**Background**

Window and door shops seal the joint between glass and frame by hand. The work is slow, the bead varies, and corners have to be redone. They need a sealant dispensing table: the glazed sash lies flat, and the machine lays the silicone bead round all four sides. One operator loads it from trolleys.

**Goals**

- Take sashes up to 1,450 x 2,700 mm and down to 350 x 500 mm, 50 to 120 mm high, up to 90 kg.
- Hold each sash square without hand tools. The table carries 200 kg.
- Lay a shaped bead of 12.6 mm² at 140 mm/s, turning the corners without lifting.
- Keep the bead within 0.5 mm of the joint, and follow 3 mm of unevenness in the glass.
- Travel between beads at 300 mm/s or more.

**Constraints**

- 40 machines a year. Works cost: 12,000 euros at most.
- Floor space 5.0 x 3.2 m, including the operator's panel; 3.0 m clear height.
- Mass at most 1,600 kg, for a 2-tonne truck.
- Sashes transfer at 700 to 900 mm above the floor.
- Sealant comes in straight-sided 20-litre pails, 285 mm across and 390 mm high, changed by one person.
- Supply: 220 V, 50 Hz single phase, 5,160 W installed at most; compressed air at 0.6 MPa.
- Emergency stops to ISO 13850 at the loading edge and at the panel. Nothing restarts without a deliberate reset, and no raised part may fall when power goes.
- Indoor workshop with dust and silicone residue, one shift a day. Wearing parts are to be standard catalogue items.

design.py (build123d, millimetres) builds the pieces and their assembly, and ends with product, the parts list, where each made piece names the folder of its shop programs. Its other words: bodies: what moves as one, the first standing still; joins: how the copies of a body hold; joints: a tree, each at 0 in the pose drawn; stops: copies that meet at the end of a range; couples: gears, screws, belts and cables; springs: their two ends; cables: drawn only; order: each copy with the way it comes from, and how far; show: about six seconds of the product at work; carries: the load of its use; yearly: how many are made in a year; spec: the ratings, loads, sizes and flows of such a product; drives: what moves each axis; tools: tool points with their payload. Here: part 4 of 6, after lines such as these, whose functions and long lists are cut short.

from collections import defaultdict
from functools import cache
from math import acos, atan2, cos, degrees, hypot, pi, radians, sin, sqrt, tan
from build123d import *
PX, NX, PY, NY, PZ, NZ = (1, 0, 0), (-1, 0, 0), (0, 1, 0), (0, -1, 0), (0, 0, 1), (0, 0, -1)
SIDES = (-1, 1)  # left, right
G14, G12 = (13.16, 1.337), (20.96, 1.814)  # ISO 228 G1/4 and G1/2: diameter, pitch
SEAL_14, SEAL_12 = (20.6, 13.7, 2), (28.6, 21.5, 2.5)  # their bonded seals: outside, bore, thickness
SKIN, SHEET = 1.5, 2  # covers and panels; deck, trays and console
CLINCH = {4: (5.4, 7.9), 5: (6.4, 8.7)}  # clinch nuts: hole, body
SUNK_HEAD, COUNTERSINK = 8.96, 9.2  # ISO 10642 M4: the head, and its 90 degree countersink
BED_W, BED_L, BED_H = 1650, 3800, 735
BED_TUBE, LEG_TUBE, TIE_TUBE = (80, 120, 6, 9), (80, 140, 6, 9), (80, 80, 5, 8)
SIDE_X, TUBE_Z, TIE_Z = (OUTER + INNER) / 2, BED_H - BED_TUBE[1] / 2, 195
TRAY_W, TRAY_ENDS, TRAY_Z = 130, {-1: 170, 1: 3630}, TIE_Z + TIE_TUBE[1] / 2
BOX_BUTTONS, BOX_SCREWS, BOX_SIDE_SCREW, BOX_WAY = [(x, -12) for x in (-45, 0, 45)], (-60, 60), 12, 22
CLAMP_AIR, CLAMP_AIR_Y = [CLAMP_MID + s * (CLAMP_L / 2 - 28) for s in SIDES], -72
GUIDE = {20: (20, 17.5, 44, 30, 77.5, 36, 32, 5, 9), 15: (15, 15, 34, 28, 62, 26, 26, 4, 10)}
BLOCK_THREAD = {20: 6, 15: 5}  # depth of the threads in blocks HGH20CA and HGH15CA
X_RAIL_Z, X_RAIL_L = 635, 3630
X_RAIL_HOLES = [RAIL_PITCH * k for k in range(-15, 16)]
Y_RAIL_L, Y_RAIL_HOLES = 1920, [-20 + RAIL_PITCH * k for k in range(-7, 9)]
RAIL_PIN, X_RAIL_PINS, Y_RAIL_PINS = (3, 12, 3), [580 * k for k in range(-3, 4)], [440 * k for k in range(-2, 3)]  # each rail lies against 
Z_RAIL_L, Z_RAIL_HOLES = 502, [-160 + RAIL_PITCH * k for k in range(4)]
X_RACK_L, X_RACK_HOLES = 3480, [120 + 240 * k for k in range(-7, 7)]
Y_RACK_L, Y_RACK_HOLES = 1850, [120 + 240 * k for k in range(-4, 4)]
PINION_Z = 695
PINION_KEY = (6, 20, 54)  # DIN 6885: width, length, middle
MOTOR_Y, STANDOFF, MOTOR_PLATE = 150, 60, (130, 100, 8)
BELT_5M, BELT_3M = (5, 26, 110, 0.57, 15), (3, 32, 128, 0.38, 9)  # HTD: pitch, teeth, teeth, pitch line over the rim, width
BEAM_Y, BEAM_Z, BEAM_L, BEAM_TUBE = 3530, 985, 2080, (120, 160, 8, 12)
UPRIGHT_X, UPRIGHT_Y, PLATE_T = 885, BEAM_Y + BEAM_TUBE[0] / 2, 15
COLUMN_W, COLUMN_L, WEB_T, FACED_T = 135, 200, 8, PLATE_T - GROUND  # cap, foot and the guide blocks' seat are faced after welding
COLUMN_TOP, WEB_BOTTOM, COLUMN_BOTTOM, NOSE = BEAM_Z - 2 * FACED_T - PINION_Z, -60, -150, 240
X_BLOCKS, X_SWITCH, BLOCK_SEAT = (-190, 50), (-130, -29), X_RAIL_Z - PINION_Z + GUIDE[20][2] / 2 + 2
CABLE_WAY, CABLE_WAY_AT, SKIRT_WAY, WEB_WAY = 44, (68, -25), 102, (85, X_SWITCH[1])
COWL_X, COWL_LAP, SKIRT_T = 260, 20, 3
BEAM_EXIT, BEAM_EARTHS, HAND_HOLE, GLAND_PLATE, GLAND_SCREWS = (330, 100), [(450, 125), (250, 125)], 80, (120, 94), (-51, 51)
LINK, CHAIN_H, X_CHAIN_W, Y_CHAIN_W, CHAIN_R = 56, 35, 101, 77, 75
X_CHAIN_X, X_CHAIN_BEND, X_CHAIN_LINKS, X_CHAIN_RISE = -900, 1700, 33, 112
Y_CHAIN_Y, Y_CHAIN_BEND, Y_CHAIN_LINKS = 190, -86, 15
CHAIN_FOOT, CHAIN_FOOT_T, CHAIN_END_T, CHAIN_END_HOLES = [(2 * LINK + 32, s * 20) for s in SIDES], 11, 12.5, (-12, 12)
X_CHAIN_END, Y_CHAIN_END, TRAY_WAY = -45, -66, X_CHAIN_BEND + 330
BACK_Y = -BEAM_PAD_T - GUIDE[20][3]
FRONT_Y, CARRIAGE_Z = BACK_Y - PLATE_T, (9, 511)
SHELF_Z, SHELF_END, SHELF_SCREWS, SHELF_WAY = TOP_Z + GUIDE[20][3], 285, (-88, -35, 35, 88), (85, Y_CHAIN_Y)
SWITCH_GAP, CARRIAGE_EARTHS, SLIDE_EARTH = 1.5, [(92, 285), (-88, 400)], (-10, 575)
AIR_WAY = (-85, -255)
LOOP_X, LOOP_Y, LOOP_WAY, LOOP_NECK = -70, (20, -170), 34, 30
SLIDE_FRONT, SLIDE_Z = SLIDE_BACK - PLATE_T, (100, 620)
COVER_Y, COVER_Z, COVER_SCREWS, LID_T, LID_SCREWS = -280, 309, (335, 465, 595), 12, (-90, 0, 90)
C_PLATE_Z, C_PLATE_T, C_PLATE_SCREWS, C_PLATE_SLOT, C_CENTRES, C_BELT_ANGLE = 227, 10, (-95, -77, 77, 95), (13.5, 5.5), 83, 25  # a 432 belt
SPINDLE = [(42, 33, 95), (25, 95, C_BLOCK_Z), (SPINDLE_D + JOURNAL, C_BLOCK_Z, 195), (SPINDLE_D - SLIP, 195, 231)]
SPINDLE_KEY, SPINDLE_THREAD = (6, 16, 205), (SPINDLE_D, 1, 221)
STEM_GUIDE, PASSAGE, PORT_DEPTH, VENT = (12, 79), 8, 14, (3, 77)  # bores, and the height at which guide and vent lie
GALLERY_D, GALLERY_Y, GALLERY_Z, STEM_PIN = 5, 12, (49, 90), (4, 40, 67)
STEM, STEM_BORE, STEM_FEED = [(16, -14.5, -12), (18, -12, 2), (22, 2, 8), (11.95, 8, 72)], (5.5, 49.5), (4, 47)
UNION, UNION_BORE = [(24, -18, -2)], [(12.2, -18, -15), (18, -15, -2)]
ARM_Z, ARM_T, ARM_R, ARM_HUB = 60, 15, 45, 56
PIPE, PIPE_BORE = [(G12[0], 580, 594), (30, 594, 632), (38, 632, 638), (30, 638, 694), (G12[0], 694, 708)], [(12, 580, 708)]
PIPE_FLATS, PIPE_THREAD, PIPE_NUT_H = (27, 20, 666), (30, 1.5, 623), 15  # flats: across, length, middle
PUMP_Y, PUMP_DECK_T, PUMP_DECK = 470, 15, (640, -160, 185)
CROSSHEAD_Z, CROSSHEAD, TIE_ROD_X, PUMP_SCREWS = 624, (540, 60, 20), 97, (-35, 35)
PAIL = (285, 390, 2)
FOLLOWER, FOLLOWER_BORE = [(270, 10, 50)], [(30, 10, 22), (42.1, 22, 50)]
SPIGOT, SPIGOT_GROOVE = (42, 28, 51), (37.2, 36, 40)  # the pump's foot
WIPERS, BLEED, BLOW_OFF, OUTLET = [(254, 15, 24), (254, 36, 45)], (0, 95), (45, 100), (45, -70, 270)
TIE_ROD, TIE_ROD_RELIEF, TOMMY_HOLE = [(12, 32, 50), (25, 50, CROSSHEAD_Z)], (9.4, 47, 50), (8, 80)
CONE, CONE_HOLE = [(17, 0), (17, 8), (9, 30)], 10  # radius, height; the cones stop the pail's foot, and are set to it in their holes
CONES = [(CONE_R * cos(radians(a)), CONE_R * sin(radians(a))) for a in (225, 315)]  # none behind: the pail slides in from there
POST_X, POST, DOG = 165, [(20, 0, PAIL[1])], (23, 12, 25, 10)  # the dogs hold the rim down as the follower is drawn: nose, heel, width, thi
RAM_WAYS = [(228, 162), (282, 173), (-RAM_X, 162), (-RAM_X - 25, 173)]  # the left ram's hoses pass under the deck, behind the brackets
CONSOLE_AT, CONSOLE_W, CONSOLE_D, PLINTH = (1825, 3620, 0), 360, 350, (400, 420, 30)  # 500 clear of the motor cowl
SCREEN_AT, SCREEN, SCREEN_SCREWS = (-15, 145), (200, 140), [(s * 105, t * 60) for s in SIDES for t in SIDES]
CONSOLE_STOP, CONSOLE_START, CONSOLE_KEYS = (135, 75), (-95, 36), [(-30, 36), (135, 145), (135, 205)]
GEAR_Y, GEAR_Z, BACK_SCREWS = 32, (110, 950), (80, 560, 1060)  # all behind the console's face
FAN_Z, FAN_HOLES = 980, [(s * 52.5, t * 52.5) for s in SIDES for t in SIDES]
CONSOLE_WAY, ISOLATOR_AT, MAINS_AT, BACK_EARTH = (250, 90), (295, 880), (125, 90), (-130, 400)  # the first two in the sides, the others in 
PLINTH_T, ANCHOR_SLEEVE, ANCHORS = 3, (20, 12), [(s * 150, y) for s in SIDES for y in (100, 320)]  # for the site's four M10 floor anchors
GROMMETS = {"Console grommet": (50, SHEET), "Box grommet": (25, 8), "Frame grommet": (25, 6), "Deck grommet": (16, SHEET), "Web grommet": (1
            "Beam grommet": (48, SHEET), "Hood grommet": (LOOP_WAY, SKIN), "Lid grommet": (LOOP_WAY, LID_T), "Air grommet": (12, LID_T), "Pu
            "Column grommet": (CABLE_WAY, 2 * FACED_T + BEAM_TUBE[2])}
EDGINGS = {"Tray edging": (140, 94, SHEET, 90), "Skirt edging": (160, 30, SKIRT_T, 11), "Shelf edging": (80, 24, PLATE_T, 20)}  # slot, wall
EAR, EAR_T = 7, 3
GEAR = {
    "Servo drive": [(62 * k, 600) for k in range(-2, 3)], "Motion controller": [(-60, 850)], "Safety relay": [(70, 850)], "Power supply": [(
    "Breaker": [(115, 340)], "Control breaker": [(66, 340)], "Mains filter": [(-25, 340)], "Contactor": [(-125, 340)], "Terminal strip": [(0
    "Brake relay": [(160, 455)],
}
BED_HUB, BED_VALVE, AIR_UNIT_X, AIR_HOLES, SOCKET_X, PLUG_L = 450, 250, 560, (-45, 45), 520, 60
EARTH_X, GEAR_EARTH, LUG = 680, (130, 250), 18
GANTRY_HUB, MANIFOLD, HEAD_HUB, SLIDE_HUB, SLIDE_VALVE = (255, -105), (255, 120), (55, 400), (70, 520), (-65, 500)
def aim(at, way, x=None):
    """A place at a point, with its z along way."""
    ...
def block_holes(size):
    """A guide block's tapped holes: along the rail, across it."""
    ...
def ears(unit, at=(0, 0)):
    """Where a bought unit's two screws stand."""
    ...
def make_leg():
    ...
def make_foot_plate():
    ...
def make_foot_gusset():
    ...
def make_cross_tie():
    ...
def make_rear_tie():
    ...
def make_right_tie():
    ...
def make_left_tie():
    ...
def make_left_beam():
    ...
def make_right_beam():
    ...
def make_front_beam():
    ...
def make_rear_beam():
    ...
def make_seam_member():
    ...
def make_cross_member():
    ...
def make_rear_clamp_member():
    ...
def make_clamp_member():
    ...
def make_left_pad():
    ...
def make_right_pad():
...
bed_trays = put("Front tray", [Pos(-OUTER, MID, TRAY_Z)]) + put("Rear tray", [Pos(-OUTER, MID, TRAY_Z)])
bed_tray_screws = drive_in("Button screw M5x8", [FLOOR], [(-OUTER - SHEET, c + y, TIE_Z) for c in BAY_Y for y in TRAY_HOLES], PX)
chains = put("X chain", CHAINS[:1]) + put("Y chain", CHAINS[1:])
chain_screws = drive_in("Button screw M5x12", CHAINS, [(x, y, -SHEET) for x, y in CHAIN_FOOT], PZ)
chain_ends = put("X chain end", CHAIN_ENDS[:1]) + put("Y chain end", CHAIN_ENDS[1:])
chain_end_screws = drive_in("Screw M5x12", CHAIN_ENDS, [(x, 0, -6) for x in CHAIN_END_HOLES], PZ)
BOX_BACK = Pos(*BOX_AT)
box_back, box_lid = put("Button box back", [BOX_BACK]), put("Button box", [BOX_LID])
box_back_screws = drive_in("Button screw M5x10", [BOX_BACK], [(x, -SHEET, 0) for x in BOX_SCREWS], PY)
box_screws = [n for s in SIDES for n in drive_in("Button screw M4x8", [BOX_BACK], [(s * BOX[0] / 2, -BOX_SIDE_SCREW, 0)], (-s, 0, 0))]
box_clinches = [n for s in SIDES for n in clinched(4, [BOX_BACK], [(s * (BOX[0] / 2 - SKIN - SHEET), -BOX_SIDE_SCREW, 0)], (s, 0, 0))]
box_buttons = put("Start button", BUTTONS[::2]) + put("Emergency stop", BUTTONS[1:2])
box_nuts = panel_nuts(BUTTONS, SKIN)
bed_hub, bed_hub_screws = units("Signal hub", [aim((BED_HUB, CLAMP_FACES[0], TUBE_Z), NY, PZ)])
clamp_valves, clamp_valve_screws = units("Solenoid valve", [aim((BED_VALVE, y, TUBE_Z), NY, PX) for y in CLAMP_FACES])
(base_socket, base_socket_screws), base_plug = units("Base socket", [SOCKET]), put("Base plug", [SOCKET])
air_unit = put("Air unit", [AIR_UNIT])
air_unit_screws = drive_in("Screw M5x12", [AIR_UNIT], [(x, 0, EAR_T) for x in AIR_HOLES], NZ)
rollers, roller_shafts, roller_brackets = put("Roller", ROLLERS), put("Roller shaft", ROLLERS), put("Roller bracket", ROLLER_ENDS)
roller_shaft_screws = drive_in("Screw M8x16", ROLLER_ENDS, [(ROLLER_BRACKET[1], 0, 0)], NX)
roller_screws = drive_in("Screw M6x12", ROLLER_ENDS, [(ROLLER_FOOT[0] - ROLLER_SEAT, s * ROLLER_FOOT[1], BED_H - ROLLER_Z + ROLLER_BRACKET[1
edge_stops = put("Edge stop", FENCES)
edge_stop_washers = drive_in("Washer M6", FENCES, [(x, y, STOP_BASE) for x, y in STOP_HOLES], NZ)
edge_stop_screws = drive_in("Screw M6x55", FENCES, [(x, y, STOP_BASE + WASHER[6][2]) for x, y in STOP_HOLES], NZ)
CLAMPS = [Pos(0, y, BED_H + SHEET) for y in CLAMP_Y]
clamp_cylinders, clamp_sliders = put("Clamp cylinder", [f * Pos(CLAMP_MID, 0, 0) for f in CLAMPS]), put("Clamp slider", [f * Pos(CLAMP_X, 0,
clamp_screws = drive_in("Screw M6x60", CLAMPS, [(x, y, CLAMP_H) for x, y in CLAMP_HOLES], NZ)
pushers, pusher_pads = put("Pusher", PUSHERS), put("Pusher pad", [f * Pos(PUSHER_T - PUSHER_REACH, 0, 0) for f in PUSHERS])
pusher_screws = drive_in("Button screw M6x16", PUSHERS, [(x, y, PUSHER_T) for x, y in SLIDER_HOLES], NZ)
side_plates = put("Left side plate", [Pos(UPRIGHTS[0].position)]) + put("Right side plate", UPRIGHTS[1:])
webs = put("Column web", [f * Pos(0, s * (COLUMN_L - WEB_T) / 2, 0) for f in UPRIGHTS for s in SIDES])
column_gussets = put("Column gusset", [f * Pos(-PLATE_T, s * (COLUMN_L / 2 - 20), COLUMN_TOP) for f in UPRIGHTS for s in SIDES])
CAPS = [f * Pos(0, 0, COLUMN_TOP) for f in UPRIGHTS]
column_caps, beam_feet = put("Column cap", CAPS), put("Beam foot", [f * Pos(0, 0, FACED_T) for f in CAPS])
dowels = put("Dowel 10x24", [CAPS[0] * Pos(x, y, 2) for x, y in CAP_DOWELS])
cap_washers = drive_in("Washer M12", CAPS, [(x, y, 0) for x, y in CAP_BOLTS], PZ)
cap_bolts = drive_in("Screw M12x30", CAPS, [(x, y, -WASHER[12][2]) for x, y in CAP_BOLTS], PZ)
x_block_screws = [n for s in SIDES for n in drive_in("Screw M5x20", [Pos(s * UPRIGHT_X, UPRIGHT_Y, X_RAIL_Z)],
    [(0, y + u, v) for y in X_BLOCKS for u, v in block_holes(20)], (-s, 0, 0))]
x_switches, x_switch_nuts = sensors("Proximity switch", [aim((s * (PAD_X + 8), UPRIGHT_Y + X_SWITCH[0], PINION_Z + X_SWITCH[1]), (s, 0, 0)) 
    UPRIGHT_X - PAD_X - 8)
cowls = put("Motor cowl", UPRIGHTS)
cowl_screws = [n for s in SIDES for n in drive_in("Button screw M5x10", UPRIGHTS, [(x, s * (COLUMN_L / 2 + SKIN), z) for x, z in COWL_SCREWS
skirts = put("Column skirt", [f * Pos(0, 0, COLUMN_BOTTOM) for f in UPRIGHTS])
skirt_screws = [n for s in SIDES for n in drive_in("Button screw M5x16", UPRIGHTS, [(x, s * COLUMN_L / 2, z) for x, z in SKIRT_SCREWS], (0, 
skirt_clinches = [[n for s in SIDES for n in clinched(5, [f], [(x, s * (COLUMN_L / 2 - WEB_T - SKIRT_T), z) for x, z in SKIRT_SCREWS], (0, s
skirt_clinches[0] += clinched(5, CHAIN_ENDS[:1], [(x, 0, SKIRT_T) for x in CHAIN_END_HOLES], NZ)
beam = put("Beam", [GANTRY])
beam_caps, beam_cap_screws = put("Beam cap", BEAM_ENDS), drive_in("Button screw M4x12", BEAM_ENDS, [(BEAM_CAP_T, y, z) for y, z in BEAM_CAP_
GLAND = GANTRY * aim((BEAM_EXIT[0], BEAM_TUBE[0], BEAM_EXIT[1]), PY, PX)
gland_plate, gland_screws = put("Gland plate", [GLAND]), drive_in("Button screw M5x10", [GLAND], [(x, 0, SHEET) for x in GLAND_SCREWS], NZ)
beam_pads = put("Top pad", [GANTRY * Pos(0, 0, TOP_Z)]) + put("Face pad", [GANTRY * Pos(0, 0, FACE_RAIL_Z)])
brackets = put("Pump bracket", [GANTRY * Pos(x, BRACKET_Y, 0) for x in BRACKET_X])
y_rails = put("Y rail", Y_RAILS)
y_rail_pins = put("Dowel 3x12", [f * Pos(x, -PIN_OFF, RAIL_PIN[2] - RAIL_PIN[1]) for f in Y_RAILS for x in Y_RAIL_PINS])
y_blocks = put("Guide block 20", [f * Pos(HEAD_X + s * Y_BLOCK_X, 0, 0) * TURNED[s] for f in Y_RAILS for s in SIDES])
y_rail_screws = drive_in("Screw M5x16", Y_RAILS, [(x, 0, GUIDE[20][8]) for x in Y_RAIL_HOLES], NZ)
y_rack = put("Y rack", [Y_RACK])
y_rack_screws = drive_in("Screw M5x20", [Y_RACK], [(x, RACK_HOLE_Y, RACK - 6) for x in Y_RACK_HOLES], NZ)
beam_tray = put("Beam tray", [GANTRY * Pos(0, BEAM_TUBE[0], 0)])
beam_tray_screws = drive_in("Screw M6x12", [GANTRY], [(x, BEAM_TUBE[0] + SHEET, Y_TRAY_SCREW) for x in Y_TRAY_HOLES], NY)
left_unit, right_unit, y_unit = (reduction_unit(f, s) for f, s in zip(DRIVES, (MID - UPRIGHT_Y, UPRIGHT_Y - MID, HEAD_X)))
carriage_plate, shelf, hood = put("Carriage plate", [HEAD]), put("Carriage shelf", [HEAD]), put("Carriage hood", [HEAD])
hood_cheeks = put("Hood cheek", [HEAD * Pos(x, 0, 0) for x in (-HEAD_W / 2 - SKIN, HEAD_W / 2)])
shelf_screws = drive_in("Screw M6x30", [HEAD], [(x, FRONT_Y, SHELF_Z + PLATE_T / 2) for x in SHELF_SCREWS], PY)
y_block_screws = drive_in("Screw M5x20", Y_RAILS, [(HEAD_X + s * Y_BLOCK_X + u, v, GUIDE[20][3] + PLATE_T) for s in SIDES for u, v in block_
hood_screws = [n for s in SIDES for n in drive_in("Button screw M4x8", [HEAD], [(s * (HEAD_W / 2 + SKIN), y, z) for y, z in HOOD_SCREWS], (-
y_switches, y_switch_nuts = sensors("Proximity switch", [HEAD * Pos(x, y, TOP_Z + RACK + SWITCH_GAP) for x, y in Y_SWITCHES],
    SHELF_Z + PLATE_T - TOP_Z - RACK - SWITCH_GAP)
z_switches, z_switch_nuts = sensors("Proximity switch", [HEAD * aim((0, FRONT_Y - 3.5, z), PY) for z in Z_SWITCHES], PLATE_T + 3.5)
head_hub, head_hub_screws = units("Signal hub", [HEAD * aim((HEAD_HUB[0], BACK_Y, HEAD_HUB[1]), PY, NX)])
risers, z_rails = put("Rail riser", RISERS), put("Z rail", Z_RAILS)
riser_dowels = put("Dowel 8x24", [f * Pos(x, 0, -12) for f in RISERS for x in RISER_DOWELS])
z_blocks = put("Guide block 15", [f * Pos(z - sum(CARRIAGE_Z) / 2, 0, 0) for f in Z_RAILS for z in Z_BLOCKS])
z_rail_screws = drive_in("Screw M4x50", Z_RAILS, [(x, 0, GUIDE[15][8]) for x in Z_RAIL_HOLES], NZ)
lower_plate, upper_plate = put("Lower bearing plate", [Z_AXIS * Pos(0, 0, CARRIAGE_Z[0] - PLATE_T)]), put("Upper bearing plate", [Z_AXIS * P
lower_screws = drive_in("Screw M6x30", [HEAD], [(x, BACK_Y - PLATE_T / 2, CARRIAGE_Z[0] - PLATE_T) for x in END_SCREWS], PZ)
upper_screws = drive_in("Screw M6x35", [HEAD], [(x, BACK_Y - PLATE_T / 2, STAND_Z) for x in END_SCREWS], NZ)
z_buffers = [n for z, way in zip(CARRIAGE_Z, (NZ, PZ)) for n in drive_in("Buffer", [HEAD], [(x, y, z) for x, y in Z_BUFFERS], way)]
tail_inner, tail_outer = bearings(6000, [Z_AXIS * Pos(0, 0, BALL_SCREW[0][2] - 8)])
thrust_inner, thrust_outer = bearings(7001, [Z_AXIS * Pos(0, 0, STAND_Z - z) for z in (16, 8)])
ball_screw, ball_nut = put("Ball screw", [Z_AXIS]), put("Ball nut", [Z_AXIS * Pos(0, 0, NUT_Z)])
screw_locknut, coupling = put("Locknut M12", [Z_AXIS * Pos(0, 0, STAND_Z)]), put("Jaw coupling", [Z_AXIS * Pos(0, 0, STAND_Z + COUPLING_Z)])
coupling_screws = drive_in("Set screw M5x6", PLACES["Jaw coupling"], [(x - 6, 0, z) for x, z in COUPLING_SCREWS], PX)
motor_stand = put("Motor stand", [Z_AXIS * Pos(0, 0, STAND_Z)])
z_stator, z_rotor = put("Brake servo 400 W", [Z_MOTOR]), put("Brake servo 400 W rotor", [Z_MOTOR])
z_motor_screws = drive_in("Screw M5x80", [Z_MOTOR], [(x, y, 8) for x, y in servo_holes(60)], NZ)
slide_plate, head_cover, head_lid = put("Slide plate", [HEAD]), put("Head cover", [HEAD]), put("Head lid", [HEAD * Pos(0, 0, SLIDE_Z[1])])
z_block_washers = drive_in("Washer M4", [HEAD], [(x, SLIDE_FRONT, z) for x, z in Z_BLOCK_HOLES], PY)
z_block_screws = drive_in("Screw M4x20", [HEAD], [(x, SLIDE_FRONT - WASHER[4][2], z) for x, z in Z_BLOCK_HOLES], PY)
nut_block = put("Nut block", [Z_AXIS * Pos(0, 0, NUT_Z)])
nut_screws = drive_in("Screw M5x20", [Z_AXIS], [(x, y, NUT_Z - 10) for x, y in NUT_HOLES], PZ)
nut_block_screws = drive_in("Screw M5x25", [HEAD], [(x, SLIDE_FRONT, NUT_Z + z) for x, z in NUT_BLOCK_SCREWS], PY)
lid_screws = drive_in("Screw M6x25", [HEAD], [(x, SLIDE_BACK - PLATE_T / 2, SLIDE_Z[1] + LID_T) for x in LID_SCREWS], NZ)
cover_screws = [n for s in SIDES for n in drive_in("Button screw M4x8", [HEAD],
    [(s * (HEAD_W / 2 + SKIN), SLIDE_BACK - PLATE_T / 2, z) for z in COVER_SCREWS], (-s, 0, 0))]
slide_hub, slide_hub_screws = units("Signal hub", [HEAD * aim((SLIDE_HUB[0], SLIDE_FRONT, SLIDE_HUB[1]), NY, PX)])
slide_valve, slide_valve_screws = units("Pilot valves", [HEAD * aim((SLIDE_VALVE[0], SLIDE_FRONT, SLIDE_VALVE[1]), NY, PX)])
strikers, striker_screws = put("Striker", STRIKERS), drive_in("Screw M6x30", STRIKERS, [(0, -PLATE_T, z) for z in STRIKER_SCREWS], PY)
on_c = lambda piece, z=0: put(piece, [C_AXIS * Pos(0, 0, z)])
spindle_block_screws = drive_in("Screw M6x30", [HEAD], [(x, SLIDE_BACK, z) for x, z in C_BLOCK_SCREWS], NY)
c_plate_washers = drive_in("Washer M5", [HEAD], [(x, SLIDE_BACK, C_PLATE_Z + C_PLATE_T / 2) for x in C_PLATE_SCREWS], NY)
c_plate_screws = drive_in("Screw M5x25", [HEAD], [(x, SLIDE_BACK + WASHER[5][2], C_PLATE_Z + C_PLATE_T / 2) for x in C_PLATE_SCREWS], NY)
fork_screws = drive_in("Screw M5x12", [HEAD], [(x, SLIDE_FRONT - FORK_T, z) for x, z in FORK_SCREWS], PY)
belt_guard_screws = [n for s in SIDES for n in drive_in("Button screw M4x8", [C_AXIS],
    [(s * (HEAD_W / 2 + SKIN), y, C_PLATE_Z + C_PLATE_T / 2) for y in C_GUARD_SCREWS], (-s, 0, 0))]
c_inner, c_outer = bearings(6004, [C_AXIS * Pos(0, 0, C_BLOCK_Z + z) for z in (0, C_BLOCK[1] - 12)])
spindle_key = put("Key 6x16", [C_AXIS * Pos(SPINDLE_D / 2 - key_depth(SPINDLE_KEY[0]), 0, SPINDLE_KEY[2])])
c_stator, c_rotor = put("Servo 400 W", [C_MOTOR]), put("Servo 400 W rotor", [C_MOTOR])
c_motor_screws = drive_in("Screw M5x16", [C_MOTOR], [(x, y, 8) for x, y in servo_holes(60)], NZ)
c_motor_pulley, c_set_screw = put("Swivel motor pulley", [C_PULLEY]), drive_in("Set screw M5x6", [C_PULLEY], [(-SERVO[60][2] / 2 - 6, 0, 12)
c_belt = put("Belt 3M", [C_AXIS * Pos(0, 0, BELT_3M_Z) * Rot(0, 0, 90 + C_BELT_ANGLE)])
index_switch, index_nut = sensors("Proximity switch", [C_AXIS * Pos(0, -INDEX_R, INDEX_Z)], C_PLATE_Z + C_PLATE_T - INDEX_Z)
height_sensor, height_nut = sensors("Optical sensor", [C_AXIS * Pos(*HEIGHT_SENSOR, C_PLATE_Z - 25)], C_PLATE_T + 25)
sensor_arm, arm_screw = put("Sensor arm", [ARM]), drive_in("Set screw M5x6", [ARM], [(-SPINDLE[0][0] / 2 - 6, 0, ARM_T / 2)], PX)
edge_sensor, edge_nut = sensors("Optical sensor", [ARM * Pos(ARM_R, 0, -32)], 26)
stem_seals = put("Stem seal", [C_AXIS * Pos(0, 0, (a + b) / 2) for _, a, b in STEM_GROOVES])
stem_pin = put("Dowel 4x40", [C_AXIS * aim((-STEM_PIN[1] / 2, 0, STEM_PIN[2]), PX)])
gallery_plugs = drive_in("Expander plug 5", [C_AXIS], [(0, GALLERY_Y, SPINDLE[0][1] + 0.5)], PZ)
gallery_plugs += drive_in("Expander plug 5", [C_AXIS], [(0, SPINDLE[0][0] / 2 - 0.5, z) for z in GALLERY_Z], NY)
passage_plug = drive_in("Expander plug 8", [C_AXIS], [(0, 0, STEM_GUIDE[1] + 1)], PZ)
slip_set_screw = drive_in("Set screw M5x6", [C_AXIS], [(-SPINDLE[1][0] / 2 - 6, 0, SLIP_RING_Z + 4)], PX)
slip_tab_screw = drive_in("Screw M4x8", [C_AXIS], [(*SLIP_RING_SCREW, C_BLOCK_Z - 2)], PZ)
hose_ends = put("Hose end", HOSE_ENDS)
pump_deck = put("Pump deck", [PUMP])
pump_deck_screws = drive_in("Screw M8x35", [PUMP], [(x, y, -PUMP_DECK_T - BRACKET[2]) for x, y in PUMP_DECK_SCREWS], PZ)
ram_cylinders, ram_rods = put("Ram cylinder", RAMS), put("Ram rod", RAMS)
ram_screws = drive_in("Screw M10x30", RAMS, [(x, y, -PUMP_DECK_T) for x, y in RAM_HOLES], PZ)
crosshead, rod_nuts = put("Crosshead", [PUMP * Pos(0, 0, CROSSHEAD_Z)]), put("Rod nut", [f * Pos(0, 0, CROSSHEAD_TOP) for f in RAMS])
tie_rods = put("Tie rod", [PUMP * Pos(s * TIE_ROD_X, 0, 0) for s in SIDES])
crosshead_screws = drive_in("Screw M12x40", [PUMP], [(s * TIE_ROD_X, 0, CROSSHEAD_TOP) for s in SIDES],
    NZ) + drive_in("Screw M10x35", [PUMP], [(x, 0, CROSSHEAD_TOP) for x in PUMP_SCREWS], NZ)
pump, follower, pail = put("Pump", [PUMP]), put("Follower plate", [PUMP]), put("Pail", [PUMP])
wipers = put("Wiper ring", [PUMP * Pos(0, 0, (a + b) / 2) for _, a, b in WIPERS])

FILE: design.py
spigot_seal = put("Spigot seal", [PUMP * Pos(0, 0, sum(SPIGOT_GROOVE[1:]) / 2)])
follower_washers = put("Bleed washer", [PUMP * Pos(x, y, FOLLOWER[0][2]) for x, y in (BLEED, BLOW_OFF)])
bleed_plug, blow_off = (put(piece, [PUMP * Pos(x, y, FOLLOWER[0][2] + WASHER[10][2])]) for piece, (x, y) in (("Bleed plug", BLEED), ("Blow-off valve", BLOW_OFF)))
pail_guides = put("Pail guide", [PUMP * Pos(x, y, 0) for x, y in CONES])
pail_guide_washers = drive_in("Washer M8", [PUMP], [(x, y, CONE[-1][1]) for x, y in CONES], NZ)
pail_guide_screws = drive_in("Screw M8x45", [PUMP], [(x, y, CONE[-1][1] + WASHER[8][2]) for x, y in CONES], NZ)
POSTS = [PUMP * Pos(s * POST_X, 0, 0) * TURNED[s] for s in SIDES]
DOGS = [f * Pos(0, 0, PAIL[1]) for f in POSTS]
posts, post_screws = put("Pail post", POSTS), drive_in("Screw M10x35", POSTS, [(0, 0, -PUMP_DECK_T)], PZ)
dogs, dog_knobs = put("Pail dog", DOGS), drive_in("Star knob", DOGS, [(0, 0, DOG[3])], NZ)
gantry_hub, gantry_hub_screws = units("Signal hub", [PUMP * Pos(*GANTRY_HUB, 0) * Rot(0, 0, 90)])
manifold = put("Pump manifold", [PUMP * Pos(*MANIFOLD, 0)])
manifold_screws = drive_in("Screw M5x12", [PUMP * Pos(*MANIFOLD, 0)], [(x, 0, EAR_T) for x in AIR_HOLES], NZ)

# Console
plinth = put("Console plinth", [CONSOLE * Pos(0, CONSOLE_D / 2, PLINTH[2]) * Rot(180, 0, 0)])

anchor_sleeves = put("Anchor sleeve", [CONSOLE * Pos(x, y, 0) for x, y in ANCHORS])
console_sides = put("Console left side", [CONSOLE * Pos(-CONSOLE_W / 2, 0, 0)]) + put("Console right side", [CONSOLE * Pos(CONSOLE_W / 2 - SHEET, 0, 0)])
console_front, gear_plate, console_back = put("Console front", [CONSOLE]), put("Gear plate", [CONSOLE]), put("Console back", [CONSOLE])
console_face, console_roof = put("Console face", [FACE]), put("Console roof", [FACE])
back_screws = [n for s in SIDES for n in drive_in("Button screw M4x8", [CONSOLE], [(s * (CONSOLE_W / 2 + SHEET), CONSOLE_D - 12, z) for z in BACK_SCREWS], (-s, 0, 0))]
side_clinches = [n for s in SIDES for n in clinched(4, [CONSOLE], [(s * (CONSOLE_W / 2 - SHEET), CONSOLE_D - 12, z) for z in BACK_SCREWS], (s, 0, 0))]
screen = put("Touch screen", [FACE * Pos(*SCREEN_AT, 0)])
screen_screws = drive_in("Screw M4x8", [FACE * Pos(*SCREEN_AT, 0)], [(x, y, -SHEET) for x, y in SCREEN_SCREWS], PZ)
KEYS = [FACE * Pos(x, y, 0) for x, y in (CONSOLE_STOP, CONSOLE_START, *CONSOLE_KEYS)] + [
    CONSOLE * aim((CONSOLE_W / 2, *ISOLATOR_AT), PX), CONSOLE * aim((MAINS_AT[0], CONSOLE_D + SHEET, MAINS_AT[1]), PY)]
console_keys = put("Emergency stop", KEYS[:1]) + put("Start button", KEYS[1:2]) + put("Black button",
    KEYS[2:5]) + put("Isolator", KEYS[5:6]) + put("Mains gland", KEYS[6:])
console_nuts = panel_nuts(KEYS, SHEET)
FAN = CONSOLE * aim((0, CONSOLE_D, FAN_Z), NY, PX)
fan, fan_nuts = put("Fan", [FAN]), drive_in("Nyloc nut", [FAN], [(x, y, 25) for x, y in FAN_HOLES], NZ)
fan_screws = drive_in("Button screw M4x35", [FAN], [(x, y, -SHEET) for x, y in FAN_HOLES], PZ)
gear, gear_screws = (sum(names, []) for names in zip(*(units(unit, [CONSOLE * aim((x, GEAR_Y, z), PY, NX) for x, z in spots]) for unit, spots in GEAR.items())))
gear_clinches = clinched(4, [CONSOLE], [(u, GEAR_Y - SHEET, v) for unit, spots in GEAR.items() for at in spots for u, v in ears(unit, at)], PY)

# Earth points: one for each conductor
bed_earth = earth_points([aim((EARTH_X, BED_L, TUBE_Z), PY, NZ)])
beam_earth = earth_points([GANTRY * aim((x, BEAM_TUBE[0], z), PY, NX) for x, z in BEAM_EARTHS])
carriage_earth = earth_points([HEAD * aim((x, BACK_Y, z), PY, PZ) for x, z in CARRIAGE_EARTHS])
slide_earth = earth_points([HEAD * aim((SLIDE_EARTH[0], SLIDE_FRONT, SLIDE_EARTH[1]), NY, NX)])
PLATE_LUG, BACK_LUG = CONSOLE * aim((GEAR_EARTH[0], GEAR_Y, GEAR_EARTH[1]), PY, NZ), CONSOLE * aim((BACK_EARTH[0], CONSOLE_D, BACK_EARTH[1]), NY, NZ)
gear_earth, earth_nut = earth_points([PLATE_LUG]), drive_in("Nut M5", [PLATE_LUG], [(0, 0, -SHEET)], PZ)
back_stud = put("Earth stud", [BACK_LUG * Pos(0, 0, -SHEET)])
back_earth = put("Toothed washer", [BACK_LUG]), put("Earth lug", [BACK_LUG * Pos(0, 0, 0.6)]), put("Nut M5", [BACK_LUG * Pos(0, 0, 1.6)])

# Grommets
bed_grommets = (
    put("Box grommet", [BOX_BACK * aim((0, -SHEET, BOX_WAY), NY)]) + put("Frame grommet", [BOX_BACK * aim((0, BED_TUBE[0], BOX_WAY), PY)])
    + put("Deck grommet", [f * Pos(x, CLAMP_AIR_Y, 0) for f in CLAMPS for x in CLAMP_AIR])
)
web_grommets = put("Web grommet", [aim((s * (UPRIGHT_X + WEB_WAY[0]), UPRIGHT_Y - COLUMN_L / 2, PINION_Z + WEB_WAY[1]), NY) for s in SIDES])
beam_grommet = put("Beam grommet", [GLAND * Pos(0, 0, SHEET)])
pump_grommets = put("Pump grommet", [PUMP * Pos(x, y, 0) for x, y in RAM_WAYS])
hood_grommet = put("Hood grommet", [HEAD * Pos(LOOP_X, LOOP_Y[0], CARRIAGE_Z[1])])
lid_grommets = put("Lid grommet", [HEAD * Pos(LOOP_X, LOOP_Y[1], SLIDE_Z[1] + LID_T)]) + put("Air grommet", [HEAD * Pos(*AIR_WAY, SLIDE_Z[1] + LID_T)])
console_grommet = put("Console grommet", [CONSOLE * aim((-CONSOLE_W / 2, *CONSOLE_WAY), NX)])
shelf_edging = put("Shelf edging", [HEAD * Pos(*SHELF_WAY, SHELF_Z + PLATE_T)])
column_grommets = put("Column grommet", [f * aim((*CABLE_WAY_AT, 0), NZ) for f in CAPS])
tray_edging = put("Tray edging", [Pos(X_CHAIN_X, TRAY_WAY, TRAY_Z)])
skirt_edgings = put("Skirt edging", [f * Pos(SKIRT_WAY, 0, COLUMN_BOTTOM + SKIRT_T) for f in UPRIGHTS])


def copies(name, piece):
    return [place * piece for place in PLACES[name]]


if __name__ == "__main__":
    assembly = Compound(children=[
        *copies("Leg", make_leg()),  # Leg
        *copies("Foot plate", make_foot_plate()),  # Foot plate
        *copies("Foot gusset", make_foot_gusset()),  # Foot gusset
        *copies("Cross tie", make_cross_tie()),  # Cross tie
        *copies("Rear tie", make_rear_tie()),  # Rear tie
        *copies("Left tie", make_left_tie()),  # Left tie
        *copies("Right tie", make_right_tie()),  # Right tie
        *copies("Left beam", make_left_beam()),  # Left beam
        *copies("Right beam", make_right_beam()),  # Right beam
        *copies("Front beam", make_front_beam()),  # Front beam
        *copies("Rear beam", make_rear_beam()),  # Rear beam
        *copies("Seam member", make_seam_member()),  # Seam member
        *copies("Cross member", make_cross_member()),  # Cross member
        *copies("Clamp member", make_clamp_member()),  # Clamp member
        *copies("Rear clamp member", make_rear_clamp_member()),  # Rear clamp member
        *copies("Left pad", make_left_pad()),  # Left pad
        *copies("Right pad", make_right_pad()),  # Right pad
        *copies("Panel strip", make_panel_strip()),  # Panel strip
        *copies("Front tray", make_front_tray()),  # Front tray
        *copies("Rear tray", make_rear_tray()),  # Rear tray
        *copies("Rack guard", make_rack_guard()),  # Rack guard
        *copies("Beam tray", make_beam_tray()),  # Beam tray
        *copies("End panel", make_end_panel()),  # End panel
        *copies("Side panel", make_side_panel()),  # Side panel
        *copies("Button box", make_button_box()),  # Button box
        *copies("Button box back", make_button_box_back()),  # Button box back
        *copies("Motor cowl", make_motor_cowl()),  # Motor cowl
        *copies("Column skirt", make_column_skirt()),  # Column skirt
        *copies("Carriage hood", make_carriage_hood()),  # Carriage hood
        *copies("Hood cheek", make_hood_cheek()),  # Hood cheek
        *copies("Head cover", make_head_cover()),  # Head cover
        *copies("Console plinth", make_console_plinth()),  # Console plinth
        *copies("Anchor sleeve", make_anchor_sleeve()),  # Anchor sleeve
        *copies("Console left side", make_console_left_side()),  # Console left side
        *copies("Console right side", make_console_right_side()),  # Console right side
        *copies("Console front", make_console_front()),  # Console front
        *copies("Console face", make_console_face()),  # Console face
        *copies("Console roof", make_console_roof()),  # Console roof
        *copies("Console back", make_console_back()),  # Console back
        *copies("Gear plate", make_gear_plate()),  # Gear plate
        *copies("Front deck", make_front_deck()),  # Front deck
        *copies("Middle deck", make_middle_deck()),  # Middle deck
        *copies("Rear deck", make_rear_deck()),  # Rear deck
        *copies("Pusher", make_pusher()),  # Pusher
        *copies("Left side plate", make_left_side_plate()),  # Left side plate
        *copies("Right side plate", make_right_side_plate()),  # Right side plate
        *copies("Column web", make_column_web()),  # Column web
        *copies("Column gusset", make_column_gusset()),  # Column gusset
        *copies("Column cap", make_column_cap()),  # Column cap
        *copies("Beam", make_beam()),  # Beam
        *copies("Beam cap", make_beam_cap()),  # Beam cap
        *copies("Gland plate", make_gland_plate()),  # Gland plate
        *copies("Beam foot", make_beam_foot()),  # Beam foot
        *copies("Top pad", make_top_pad()),  # Top pad
        *copies("Face pad", make_face_pad()),  # Face pad
        *copies("Pump bracket", make_pump_bracket()),  # Pump bracket
        *copies("Pump deck", make_pump_deck()),  # Pump deck
        *copies("End stop", make_end_stop()),  # End stop
        *copies("Drive plate", make_drive_plate()),  # Drive plate
        *copies("Motor plate", make_motor_plate()),  # Motor plate
        *copies("Spring block", make_spring_block()),  # Spring block
        *copies("Crosshead", make_crosshead()),  # Crosshead
        *copies("Tie rod", make_tie_rod()),  # Tie rod
        *copies("Pinion spacer", make_pinion_spacer()),  # Pinion spacer
        *copies("Spindle spacer", make_spindle_spacer()),  # Spindle spacer
        *copies("Pinion shaft", make_pinion_shaft()),  # Pinion shaft
        *copies("Belt guard", make_belt_guard()),  # Belt guard
        *copies("Roller bracket", make_roller_bracket()),  # Roller bracket
        *copies("Bearing cartridge", make_bearing_cartridge()),  # Bearing cartridge
        *copies("Carriage plate", make_carriage_plate()),  # Carriage plate
        *copies("Carriage shelf", make_carriage_shelf()),  # Carriage shelf
        *copies("Rail riser", make_rail_riser()),  # Rail riser
        *copies("Lower bearing plate", make_lower_bearing_plate()),  # Lower bearing plate
        *copies("Upper bearing plate", make_upper_bearing_plate()),  # Upper bearing plate
        *copies("Motor stand", make_motor_stand()),  # Motor stand
        *copies("Nut block", make_nut_block()),  # Nut block
        *copies("Slide plate", make_slide_plate()),  # Slide plate
        *copies("Spindle block", make_spindle_block()),  # Spindle block
        *copies("Swivel motor plate", make_swivel_motor_plate()),  # Swivel motor plate
        *copies("Torque fork", make_torque_fork()),  # Torque fork
        *copies("Striker", make_striker()),  # Striker
        *copies("Switch target", make_switch_target()),  # Switch target
        *copies("Follower plate", make_follower_plate()),  # Follower plate
        *copies("Head lid", make_head_lid()),  # Head lid
        *copies("Sensor arm", make_sensor_arm()),  # Sensor arm
        *copies("Spindle", make_spindle()),  # Spindle
        *copies("Nozzle stem", make_nozzle_stem()),  # Nozzle stem
        *copies("Union nut", make_union_nut()),  # Union nut
        *copies("Feed pipe", make_feed_pipe()),  # Feed pipe
        *copies("Edge stop", make_edge_stop()),  # Edge stop
        *copies("Nozzle", make_nozzle()),  # Nozzle
        *copies("Pail guide", make_pail_guide()),  # Pail guide
        *copies("Pail post", make_pail_post()),  # Pail post
        *copies("Pail dog", make_pail_dog()),  # Pail dog
        *copies("Pusher pad", make_pusher_pad()),  # Pusher pad
        *copies("Mesh spring", make_mesh_spring()),  # Mesh spring
        *copies("Nozzle spring", make_nozzle_spring()),  # Nozzle spring
        *copies("Levelling nut", make_nut(20, 30, 10)),  # Levelling nut
        *copies("Levelling screw", make_bolt(20, 50, 30, 12.5)),  # Levelling screw
        *copies("Button screw M5x8", make_button_screw(5, 8)),  # Button screw M5x8
        *copies("Button screw M5x10", make_button_screw(5, 10)),  # Button screw M5x10
        *copies("Optical sensor", make_sensor()),  # Optical sensor
        *copies("Sensor nut", make_nut(12, 18, 6)),  # Sensor nut
        *copies("X rail", make_rail(20, X_RAIL_L, X_RAIL_HOLES)),  # X rail
        *copies("Guide block 20", make_guide_block(20)),  # Guide block 20
        *copies("Screw M5x20", make_screw(5, 20)),  # Screw M5x20
        *copies("X rack", make_rack(X_RACK_L, X_RACK_HOLES)),  # X rack
        *copies("Screw M5x25", make_screw(5, 25)),  # Screw M5x25
        *copies("Countersunk screw M4x16", make_countersunk_screw(4, 16, SUNK_HEAD, 2.5)),  # Countersunk screw M4x16
        *copies("Screw M6x12", make_screw(6, 12)),  # Screw M6x12
        *copies("Button screw M4x8", make_button_screw(4, 8)),  # Button screw M4x8
        *copies("Washer M8", make_ring(*WASHER[8])),  # Washer M8
        *copies("Screw M8x20", make_screw(8, 20)),  # Screw M8x20
        *copies("Buffer", make_buffer()),  # Buffer
        *copies("X chain", make_chain(X_CHAIN_W, X_CHAIN_LINKS, X_CHAIN_RISE)),  # X chain
        *copies("Y chain", make_chain(Y_CHAIN_W, Y_CHAIN_LINKS, 0)),  # Y chain
        *copies("Button screw M5x12", make_button_screw(5, 12)),  # Button screw M5x12
        *copies("X chain end", make_chain_end(X_CHAIN_W)),  # X chain end
        *copies("Y chain end", make_chain_end(Y_CHAIN_W)),  # Y chain end
        *copies("Screw M5x12", make_screw(5, 12)),  # Screw M5x12
        *copies("Clinch nut M4", make_clinch_nut(4)),  # Clinch nut M4

        *copies("Start button", make_button("flush")),  # Start button
        *copies("Emergency stop", make_button("mushroom")),  # Emergency stop
        *copies("Panel nut", make_nut(22, 27, 5)),  # Panel nut
        *copies("Signal hub", make_unit("Signal hub")),  # Signal hub
        *copies("Screw M4x8", make_screw(4, 8)),  # Screw M4x8
        *copies("Solenoid valve", make_unit("Solenoid valve")),  # Solenoid valve
        *copies("Air unit", make_air_unit()),  # Air unit
        *copies("Base socket", make_unit("Base socket")),  # Base socket
        *copies("Base plug", make_base_plug()),  # Base plug
        *copies("Roller", make_roller()),  # Roller
        *copies("Roller shaft", make_roller_shaft()),  # Roller shaft
        *copies("Screw M8x16", make_screw(8, 16)),  # Screw M8x16
        *copies("Screw M6x16", make_screw(6, 16)),  # Screw M6x16
        *copies("Washer M6", make_ring(*WASHER[6])),  # Washer M6
        *copies("Screw M6x55", make_screw(6, 55)),  # Screw M6x55
        *copies("Clamp cylinder", make_clamp_cylinder()),  # Clamp cylinder
        *copies("Clamp slider", make_clamp_slider()),  # Clamp slider
        *copies("Button screw M6x16", make_button_screw(6, 16)),  # Button screw M6x16
        *copies("Dowel 10x24", make_dowel(10, 24)),  # Dowel 10x24
        *copies("Dowel 8x24", make_dowel(8, 24)),  # Dowel 8x24
        *copies("Dowel 3x12", make_dowel(*RAIL_PIN[:2])),  # Dowel 3x12
        *copies("Dowel 4x40", make_dowel(*STEM_PIN[:2])),  # Dowel 4x40
        *copies("Button screw M4x12", make_button_screw(4, 12)),  # Button screw M4x12
        *copies("Washer M12", make_ring(*WASHER[12])),  # Washer M12
        *copies("Screw M12x30", make_screw(12, 30)),  # Screw M12x30
        *copies("Proximity switch", make_sensor()),  # Proximity switch
        *copies("Button screw M5x16", make_button_screw(5, 16)),  # Button screw M5x16
        *copies("Clinch nut M5", make_clinch_nut(5)),  # Clinch nut M5
        *copies("Y rail", make_rail(20, Y_RAIL_L, Y_RAIL_HOLES)),  # Y rail
        *copies("Screw M5x16", make_screw(5, 16)),  # Screw M5x16
        *copies("Y rack", make_rack(Y_RACK_L, Y_RACK_HOLES)),  # Y rack
        *copies("Bearing 6204 inner", make_bearing(6204, outer=False)),  # Bearing 6204 inner
        *copies("Bearing 6204 outer", make_bearing(6204, outer=True)),  # Bearing 6204 outer
        *copies("Screw M6x60", make_screw(6, 60)),  # Screw M6x60
        *copies("Shoulder screw", make_shoulder_screw()),  # Shoulder screw
        *copies("Key 6x20", make_key(PINION_KEY)),  # Key 6x20
        *copies("Pinion pulley", make_pinion_pulley()),  # Pinion pulley
        *copies("Pulley washer", make_ring(28, 6.6, 3)),  # Pulley washer
        *copies("Standoff", make_standoff()),  # Standoff
        *copies("Screw M6x20", make_screw(6, 20)),  # Screw M6x20
        *copies("Servo 860 W", make_servo(80, 125)),  # Servo 860 W
        *copies("Servo 860 W rotor", make_servo_rotor(80, 125)),  # Servo 860 W rotor
        *copies("Motor pulley", make_motor_pulley()),  # Motor pulley
        *copies("Set screw M5x6", make_set_screw(5, 6)),  # Set screw M5x6
        *copies("Belt 5M", make_belt(BELT_5M, MOTOR_Y)),  # Belt 5M
        *copies("Screw M6x30", make_screw(6, 30)),  # Screw M6x30
        *copies("Z rail", make_rail(15, Z_RAIL_L, Z_RAIL_HOLES)),  # Z rail
        *copies("Guide block 15", make_guide_block(15)),  # Guide block 15
        *copies("Screw M4x50", make_screw(4, 50)),  # Screw M4x50
        *copies("Screw M6x35", make_screw(6, 35)),  # Screw M6x35
        *copies("Bearing 6000 inner", make_bearing(6000, outer=False)),  # Bearing 6000 inner
        *copies("Bearing 6000 outer", make_bearing(6000, outer=True)),  # Bearing 6000 outer
        *copies("Bearing 7001 inner", make_bearing(7001, outer=False)),  # Bearing 7001 inner
        *copies("Bearing 7001 outer", make_bearing(7001, outer=True)),  # Bearing 7001 outer
        *copies("Ball screw", make_ball_screw()),  # Ball screw
        *copies("Ball nut", make_ball_nut()),  # Ball nut
        *copies("Locknut M12", make_locknut(12, 22, 17, 8)),  # Locknut M12
        *copies("Jaw coupling", make_coupling()),  # Jaw coupling
        *copies("Brake servo 400 W", make_servo(60, 140)),  # Brake servo 400 W
        *copies("Brake servo 400 W rotor", make_servo_rotor(60, 140)),  # Brake servo 400 W rotor
        *copies("Screw M5x80", make_screw(5, 80)),  # Screw M5x80
        *copies("Washer M4", make_ring(*WASHER[4])),  # Washer M4
        *copies("Screw M4x20", make_screw(4, 20)),  # Screw M4x20
        *copies("Screw M6x25", make_screw(6, 25)),  # Screw M6x25
        *copies("Pilot valves", make_unit("Pilot valves")),  # Pilot valves
        *copies("Washer M5", make_ring(*WASHER[5])),  # Washer M5
        *copies("Bearing 6004 inner", make_bearing(6004, outer=False)),  # Bearing 6004 inner
        *copies("Bearing 6004 outer", make_bearing(6004, outer=True)),  # Bearing 6004 outer
        *copies("Spindle pulley", make_spindle_pulley()),  # Spindle pulley
        *copies("Locknut M20", make_locknut(20, 32, 27, 6)),  # Locknut M20
        *copies("Key 6x16", make_key(SPINDLE_KEY)),  # Key 6x16
        *copies("Servo 400 W", make_servo(60, 110)),  # Servo 400 W
        *copies("Servo 400 W rotor", make_servo_rotor(60, 110)),  # Servo 400 W rotor
        *copies("Swivel motor pulley", make_swivel_motor_pulley()),  # Swivel motor pulley
        *copies("Belt 3M", make_belt(BELT_3M, C_CENTRES)),  # Belt 3M
        *copies("Stem seal", make_o_ring(9, 1.5)),  # Stem seal
        *copies("Expander plug 5", make_expander_plug(GALLERY_D, 5.5)),  # Expander plug 5
        *copies("Expander plug 8", make_expander_plug(PASSAGE, 7)),  # Expander plug 8
        *copies("Slip ring rotor", make_slip_ring_rotor()),  # Slip ring rotor
        *copies("Slip ring stator", make_slip_ring_stator()),  # Slip ring stator
        *copies("Bonded seal 13", make_ring(*SEAL_14)),  # Bonded seal 13
        *copies("Bonded seal 21", make_ring(*SEAL_12)),  # Bonded seal 21
        *copies("Swivel body", make_swivel_body()),  # Swivel body
        *copies("Swivel rotor", make_swivel_rotor()),  # Swivel rotor
        *copies("Dispensing valve", make_dispensing_valve()),  # Dispensing valve
        *copies("Valve hose", make_valve_hose()),  # Valve hose
        *copies("Pipe nut", make_nut(PIPE_THREAD[0], 46, PIPE_NUT_H)),  # Pipe nut
        *copies("Regulator", make_regulator()),  # Regulator
        *copies("Inlet valve", make_inlet_valve()),  # Inlet valve
        *copies("Hose end", make_hose_end()),  # Hose end
        *copies("Screw M8x35", make_screw(8, 35)),  # Screw M8x35
        *copies("Ram cylinder", make_ram_cylinder()),  # Ram cylinder
        *copies("Ram rod", make_ram_rod()),  # Ram rod
        *copies("Screw M10x30", make_screw(10, 30)),  # Screw M10x30
        *copies("Rod nut", make_nut(20, 30, 18)),  # Rod nut
        *copies("Screw M12x40", make_screw(12, 40)),  # Screw M12x40
        *copies("Screw M10x35", make_screw(10, 35)),  # Screw M10x35
        *copies("Pump", make_pump()),  # Pump
        *copies("Pail", make_pail()),  # Pail
        *copies("Wiper ring", make_wiper()),  # Wiper ring
        *copies("Spigot seal", make_o_ring(36, 3)),  # Spigot seal
        *copies("Bleed washer", make_ring(*WASHER[10])),  # Bleed washer
        *copies("Bleed plug", make_bolt(10, 40, 16, 6.4)),  # Bleed plug
        *copies("Blow-off valve", make_blow_off_valve()),  # Blow-off valve
        *copies("Screw M8x45", make_screw(8, 45)),  # Screw M8x45
        *copies("Star knob", make_star_knob()),  # Star knob
        *copies("Pump manifold", make_pump_manifold()),  # Pump manifold
        *copies("Touch screen", make_screen()),  # Touch screen
        *copies("Black button", make_button("flush")),  # Black button
        *copies("Isolator", make_button("handle")),  # Isolator
        *copies("Mains gland", make_gland()),  # Mains gland
        *copies("Fan", make_fan()),  # Fan
        *copies("Nyloc nut", make_nyloc_nut()),  # Nyloc nut
        *copies("Button screw M4x35", make_button_screw(4, 35)),  # Button screw M4x35
        *copies("Servo drive", make_unit("Servo drive")),  # Servo drive
        *copies("Motion controller", make_unit("Motion controller")),  # Motion controller
        *copies("Safety relay", make_unit("Safety relay")),  # Safety relay
        *copies("Power supply", make_unit("Power supply")),  # Power supply
        *copies("Breaker", make_unit("Breaker")),  # Breaker
        *copies("Control breaker", make_unit("Control breaker")),  # Control breaker
        *copies("Mains filter", make_unit("Mains filter")),  # Mains filter
        *copies("Contactor", make_unit("Contactor")),  # Contactor
        *copies("Brake relay", make_unit("Brake relay")),  # Brake relay
        *copies("Terminal strip", make_unit("Terminal strip")),  # Terminal strip
        *copies("Toothed washer", make_ring(10, 5.3, 0.6)),  # Toothed washer
        *copies("Earth lug", make_earth_lug()),  # Earth lug
        *copies("Nut M5", make_nut(5, 8, 4.7)),  # Nut M5
        *copies("Earth stud", make_earth_stud()),  # Earth stud
        *copies("Box grommet", make_grommet(*GROMMETS["Box grommet"])),  # Box grommet
        *copies("Frame grommet", make_grommet(*GROMMETS["Frame grommet"])),  # Frame grommet
        *copies("Deck grommet", make_grommet(*GROMMETS["Deck grommet"])),  # Deck grommet
        *copies("Web grommet", make_grommet(*GROMMETS["Web grommet"])),  # Web grommet
        *copies("Beam grommet", make_grommet(*GROMMETS["Beam grommet"])),  # Beam grommet
        *copies("Hood grommet", make_grommet(*GROMMETS["Hood grommet"])),  # Hood grommet
        *copies("Lid grommet", make_grommet(*GROMMETS["Lid grommet"])),  # Lid grommet
        *copies("Air grommet", make_grommet(*GROMMETS["Air grommet"])),  # Air grommet
        *copies("Pump grommet", make_grommet(*GROMMETS["Pump grommet"])),  # Pump grommet
        *copies("Console grommet", make_grommet(*GROMMETS["Console grommet"])),  # Console grommet
        *copies("Shelf edging", make_edging(*EDGINGS["Shelf edging"])),  # Shelf edging
        *copies("Column grommet", make_grommet(*GROMMETS["Column grommet"])),  # Column grommet
        *copies("Tray edging", make_edging(*EDGINGS["Tray edging"])),  # Tray edging
        *copies("Skirt edging", make_edging(*EDGINGS["Skirt edging"])),  # Skirt edging
    ])


# Pieces

S235, DC01, ALU = "mild steel S235", "steel DC01", "aluminium 6061-T6"
CHARCOAL, CREAM, BEIGE, ZINC, BLACK = "#34363a paint", "#ddd5b8 paint", "#c4b8a0 paint", "zinc steel", "black plastic"
MADE = {  # material, finish: pieces
    (S235, CHARCOAL): ["Leg", "Foot plate", "Foot gusset", "Cross tie", "Rear tie", "Left tie", "Right tie", "Left beam", "Right beam", "Front beam", "Rear beam",
        "Seam member", "Cross member", "Clamp member", "Rear clamp member", "Left pad", "Right pad", "Panel strip"],
    (DC01, CHARCOAL): ["Front tray", "Rear tray", "Rack guard", "Beam tray"],
    (DC01, CREAM): ["End panel", "Side panel", "Button box", "Button box back", "Motor cowl", "Column skirt", "Carriage hood", "Hood cheek", "Head cover",
        "Console plinth", "Console left side", "Console right side", "Console front", "Console face", "Console roof", "Console back", "Gear plate", "Gland plate"],
    (DC01, BEIGE): ["Front deck", "Middle deck", "Rear deck"],
    (S235, CREAM): ["Pusher", "Left side plate", "Right side plate", "Column web", "Column gusset", "Column cap", "Beam", "Beam cap", "Beam foot", "Top pad", "Face pad",
        "Pump bracket", "Pump deck", "Anchor sleeve"],
    (S235, ZINC): ["End stop", "Roller bracket", "Drive plate", "Motor plate", "Spring block", "Striker", "Torque fork", "Crosshead", "Tie rod", "Pail post", "Pail dog"],
    (S235, "steel"): ["Pinion spacer", "Spindle spacer"],
    (S235, "blackened steel"): ["Switch target"],
    ("steel C45", "blackened steel"): ["Pinion shaft"],
    (DC01, ZINC): ["Belt guard"],
    (ALU, "anodised aluminium"): ["Bearing cartridge", "Carriage plate", "Carriage shelf", "Rail riser", "Lower bearing plate", "Upper bearing plate",
        "Motor stand", "Nut block", "Slide plate", "Spindle block", "Swivel motor plate", "Follower plate"],
    (ALU, "black anodised aluminium"): ["Head lid", "Sensor arm"],
    ("stainless steel 303", "stainless steel"): ["Spindle", "Nozzle stem", "Union nut"],
    ("brass C360", "brass"): ["Feed pipe"],
    ("acetal (POM)", "#f1ecdc plastic"): ["Edge stop", "Nozzle", "Pail guide"],
    ("spring steel", "blackened steel"): ["Mesh spring"],
    ("stainless steel 304", "stainless steel"): ["Nozzle spring"],
}


def thread(male, size, start, way, length):
    d, pitch = size
    return {"male": male, "d": d, "pitch": pitch, "from": list(start), "to": list(Vector(start) + Vector(way) * length)}


def tapped(d, points, way, depth):
    return [thread(False, (d, {4: 0.7, 5: 0.8, 6: 1, 8: 1.25, 10: 1.5, 12: 1.75}[d]), p, way, depth) for p in points]


def bought(name, finish, material, grams=None, threads=None):
    return {k: v for k, v in dict(bought=name, finish=finish, material=material, grams=grams, threads=threads).items() if v}


GUIDE_20, GUIDE_15 = "linear guide HGH20CA, rail and block", "linear guide HGH15CA, rail and block"
SERVO_860, SERVO_400 = "AC servo motor 220 V 860 W, 2.7 N m, flange 80, with encoder", "AC servo motor 220 V 400 W, 1.27 N m, flange 60, with encoder"
BRAKE_SERVO, SCREW_SET = SERVO_400 + " and 24 V brake", "ball screw SFU1605 with nut"
RODLESS, RAM = "guided rodless air cylinder, bore 40, stroke 1200", "air cylinder ISO 15552, bore 80, stroke 450, with reed switch, and pilot-operated check valve in the lower port"
SWIVEL, SLIP_RING = "high-pressure rotary union G1/4, 25 MPa, PTFE seals", "through-bore slip ring, bore 25, 56 x 28, four ways, 24 V 2 A"
ROLLER = "conveyor roller 50 x 1600, steel tube in a hard HDPE sleeve, sealed bearings, shaft 15 tapped M8"
CONNECTOR = "modular connector, keyed and latched, socket and hood: five hybrid servo inserts 250 V 16 A, four signal inserts, earth"
BARREL, PANEL_THREAD = [thread(True, (12, 1), (0, 0, 0), PZ, SENSOR_L - 5)], [thread(True, (22, 1), (0, 0, 0), NZ, 12)]
guide_threads = lambda size: tapped(GUIDE[size][7], [(x, y, GUIDE[size][3]) for x, y in block_holes(size)], NZ, BLOCK_THREAD[size])
chain_threads = tapped(5, [(x, y, 0) for x, y in CHAIN_FOOT], PZ, CHAIN_FOOT_T)

PIECES = {name: {"folder": name.lower().replace(" ", "_"), "material": material, "finish": finish} for (material, finish), names in MADE.items() for name in names}
PIECES["Nozzle stem"]["threads"] = [thread(True, (18, 1.5), (0, 0, STEM[1][1]), PZ, 11)]
PIECES["Union nut"]["threads"] = [thread(False, (18, 1.5), (0, 0, UNION[0][2]), NZ, 10)]
PIECES["Tie rod"]["threads"] = [thread(True, (12, 1.75), (0, 0, TIE_ROD[0][1]), PZ, 15)]
PIECES["Follower plate"]["threads"] = tapped(12, [(s * TIE_ROD_X, 0, FOLLOWER[0][2]) for s in SIDES], NZ, 22)
PIECES["Feed pipe"]["threads"] = [thread(True, G12, (0, 0, z), way, 11) for z, way in ((PIPE[0][1], PZ), (PIPE[-1][2], NZ))]
PIECES["Feed pipe"]["threads"] += [thread(True, PIPE_THREAD[:2], (0, 0, PIPE[1][1]), PZ, PIPE_THREAD[2] - PIPE[1][1])]
PIECES["Spindle"]["threads"] = [thread(False, G14, (0, 0, SPINDLE[-1][2]), NZ, 12), thread(True, SPINDLE_THREAD[:2], (0, 0, SPINDLE_THREAD[2]), PZ, 10)]
for name, start, way in (("Left side plate", (0, *X_SWITCH), PX), ("Right side plate", (0, *X_SWITCH), NX), ("Sensor arm", (ARM_R, 0, 0), PZ)):
    PIECES[name]["threads"] = [thread(False, (12, 1), start, way, PLATE_T)]

for kind, standard in (("Screw", "ISO4762"), ("Button screw", "ISO7380"), ("Countersunk screw", "ISO10642"), ("Set screw", "ISO4026")):
    PIECES |= {name: {"bought": name.replace(kind, standard)} for name in PLACES if name.startswith(kind + " M")}
PIECES |= {f"Bearing {n} {ring_}": {"bought": f"BEARING {n}"} for n in (6000, 6004, 6204) for ring_ in ("inner", "outer")}
PIECES |= {f"Bearing 7001 {ring_}": bought("angular-contact ball bearing 7001, 12 x 28 x 8", "steel", "steel", grams) for ring_, grams in (("inner", 7), ("outer", 14))}
PIECES |= {name: bought(f"rubber grommet for a {hole} hole in a {wall} wall", "black rubber", "rubber") for name, (hole, wall) in GROMMETS.items()}
PIECES |= {name: bought(f"rubber grommet strip round a slot {length} x {width} in a {wall} wall, lips {gap} apart", "black rubber", "rubber")
    for name, (length, width, wall, gap) in EDGINGS.items()}
PIECES |= {f"Washer M{d}": {"bought": f"ISO7089 M{d}"} for d in (4, 5, 6, 8, 12)} | {f"Clinch nut M{d}": {"bought": f"CLINCH M{d}"} for d in CLINCH}
PIECES |= {
    "Levelling screw": {"bought": "ISO4017 M20x50"},
    "Levelling nut": {"bought": "ISO4035 M20"},
    "Rod nut": {"bought": "ISO4032 M20x1.5"},
    "Sensor nut": {"bought": "ISO4035 M12x1"},
    "Bleed plug": {"bought": "ISO4017 M10x40"},
    "Bleed washer": {"bought": "NYLON M10"},
    "Nyloc nut": {"bought": "ISO10511 M4"},
    "Earth stud": {"bought": "STUD M5x12"},
    "Nut M5": {"bought": "ISO4032 M5"},
    "Toothed washer": bought("toothed lock washer DIN 6797 M5", ZINC, "steel"),
    **{f"Dowel {size}": {"bought": f"ISO2338 {size}"} for size in ("10x24", "8x24", "4x40", "3x12")},
    "Stem seal": bought("O-ring 9 x 1.5 FKM, PTFE-coated", "black rubber", "rubber FKM"),
    **{f"Expander plug {d}": bought(f"expander sealing plug for a {d} bore, 35 MPa", "stainless steel", "stainless steel 304") for d in (GALLERY_D, PASSAGE)},
    "Bonded seal 13": bought("bonded seal washer G1/4, stainless steel with FKM lip", "stainless steel", "stainless steel 304"),
    "Bonded seal 21": bought("bonded seal washer G1/2, stainless steel with FKM lip", "stainless steel", "stainless steel 304"),
    "Pipe nut": bought("thin nut ISO 8675 M30 x 1.5", ZINC, "steel", threads=[thread(False, PIPE_THREAD[:2], (0, 0, 0), PZ, PIPE_NUT_H)]),
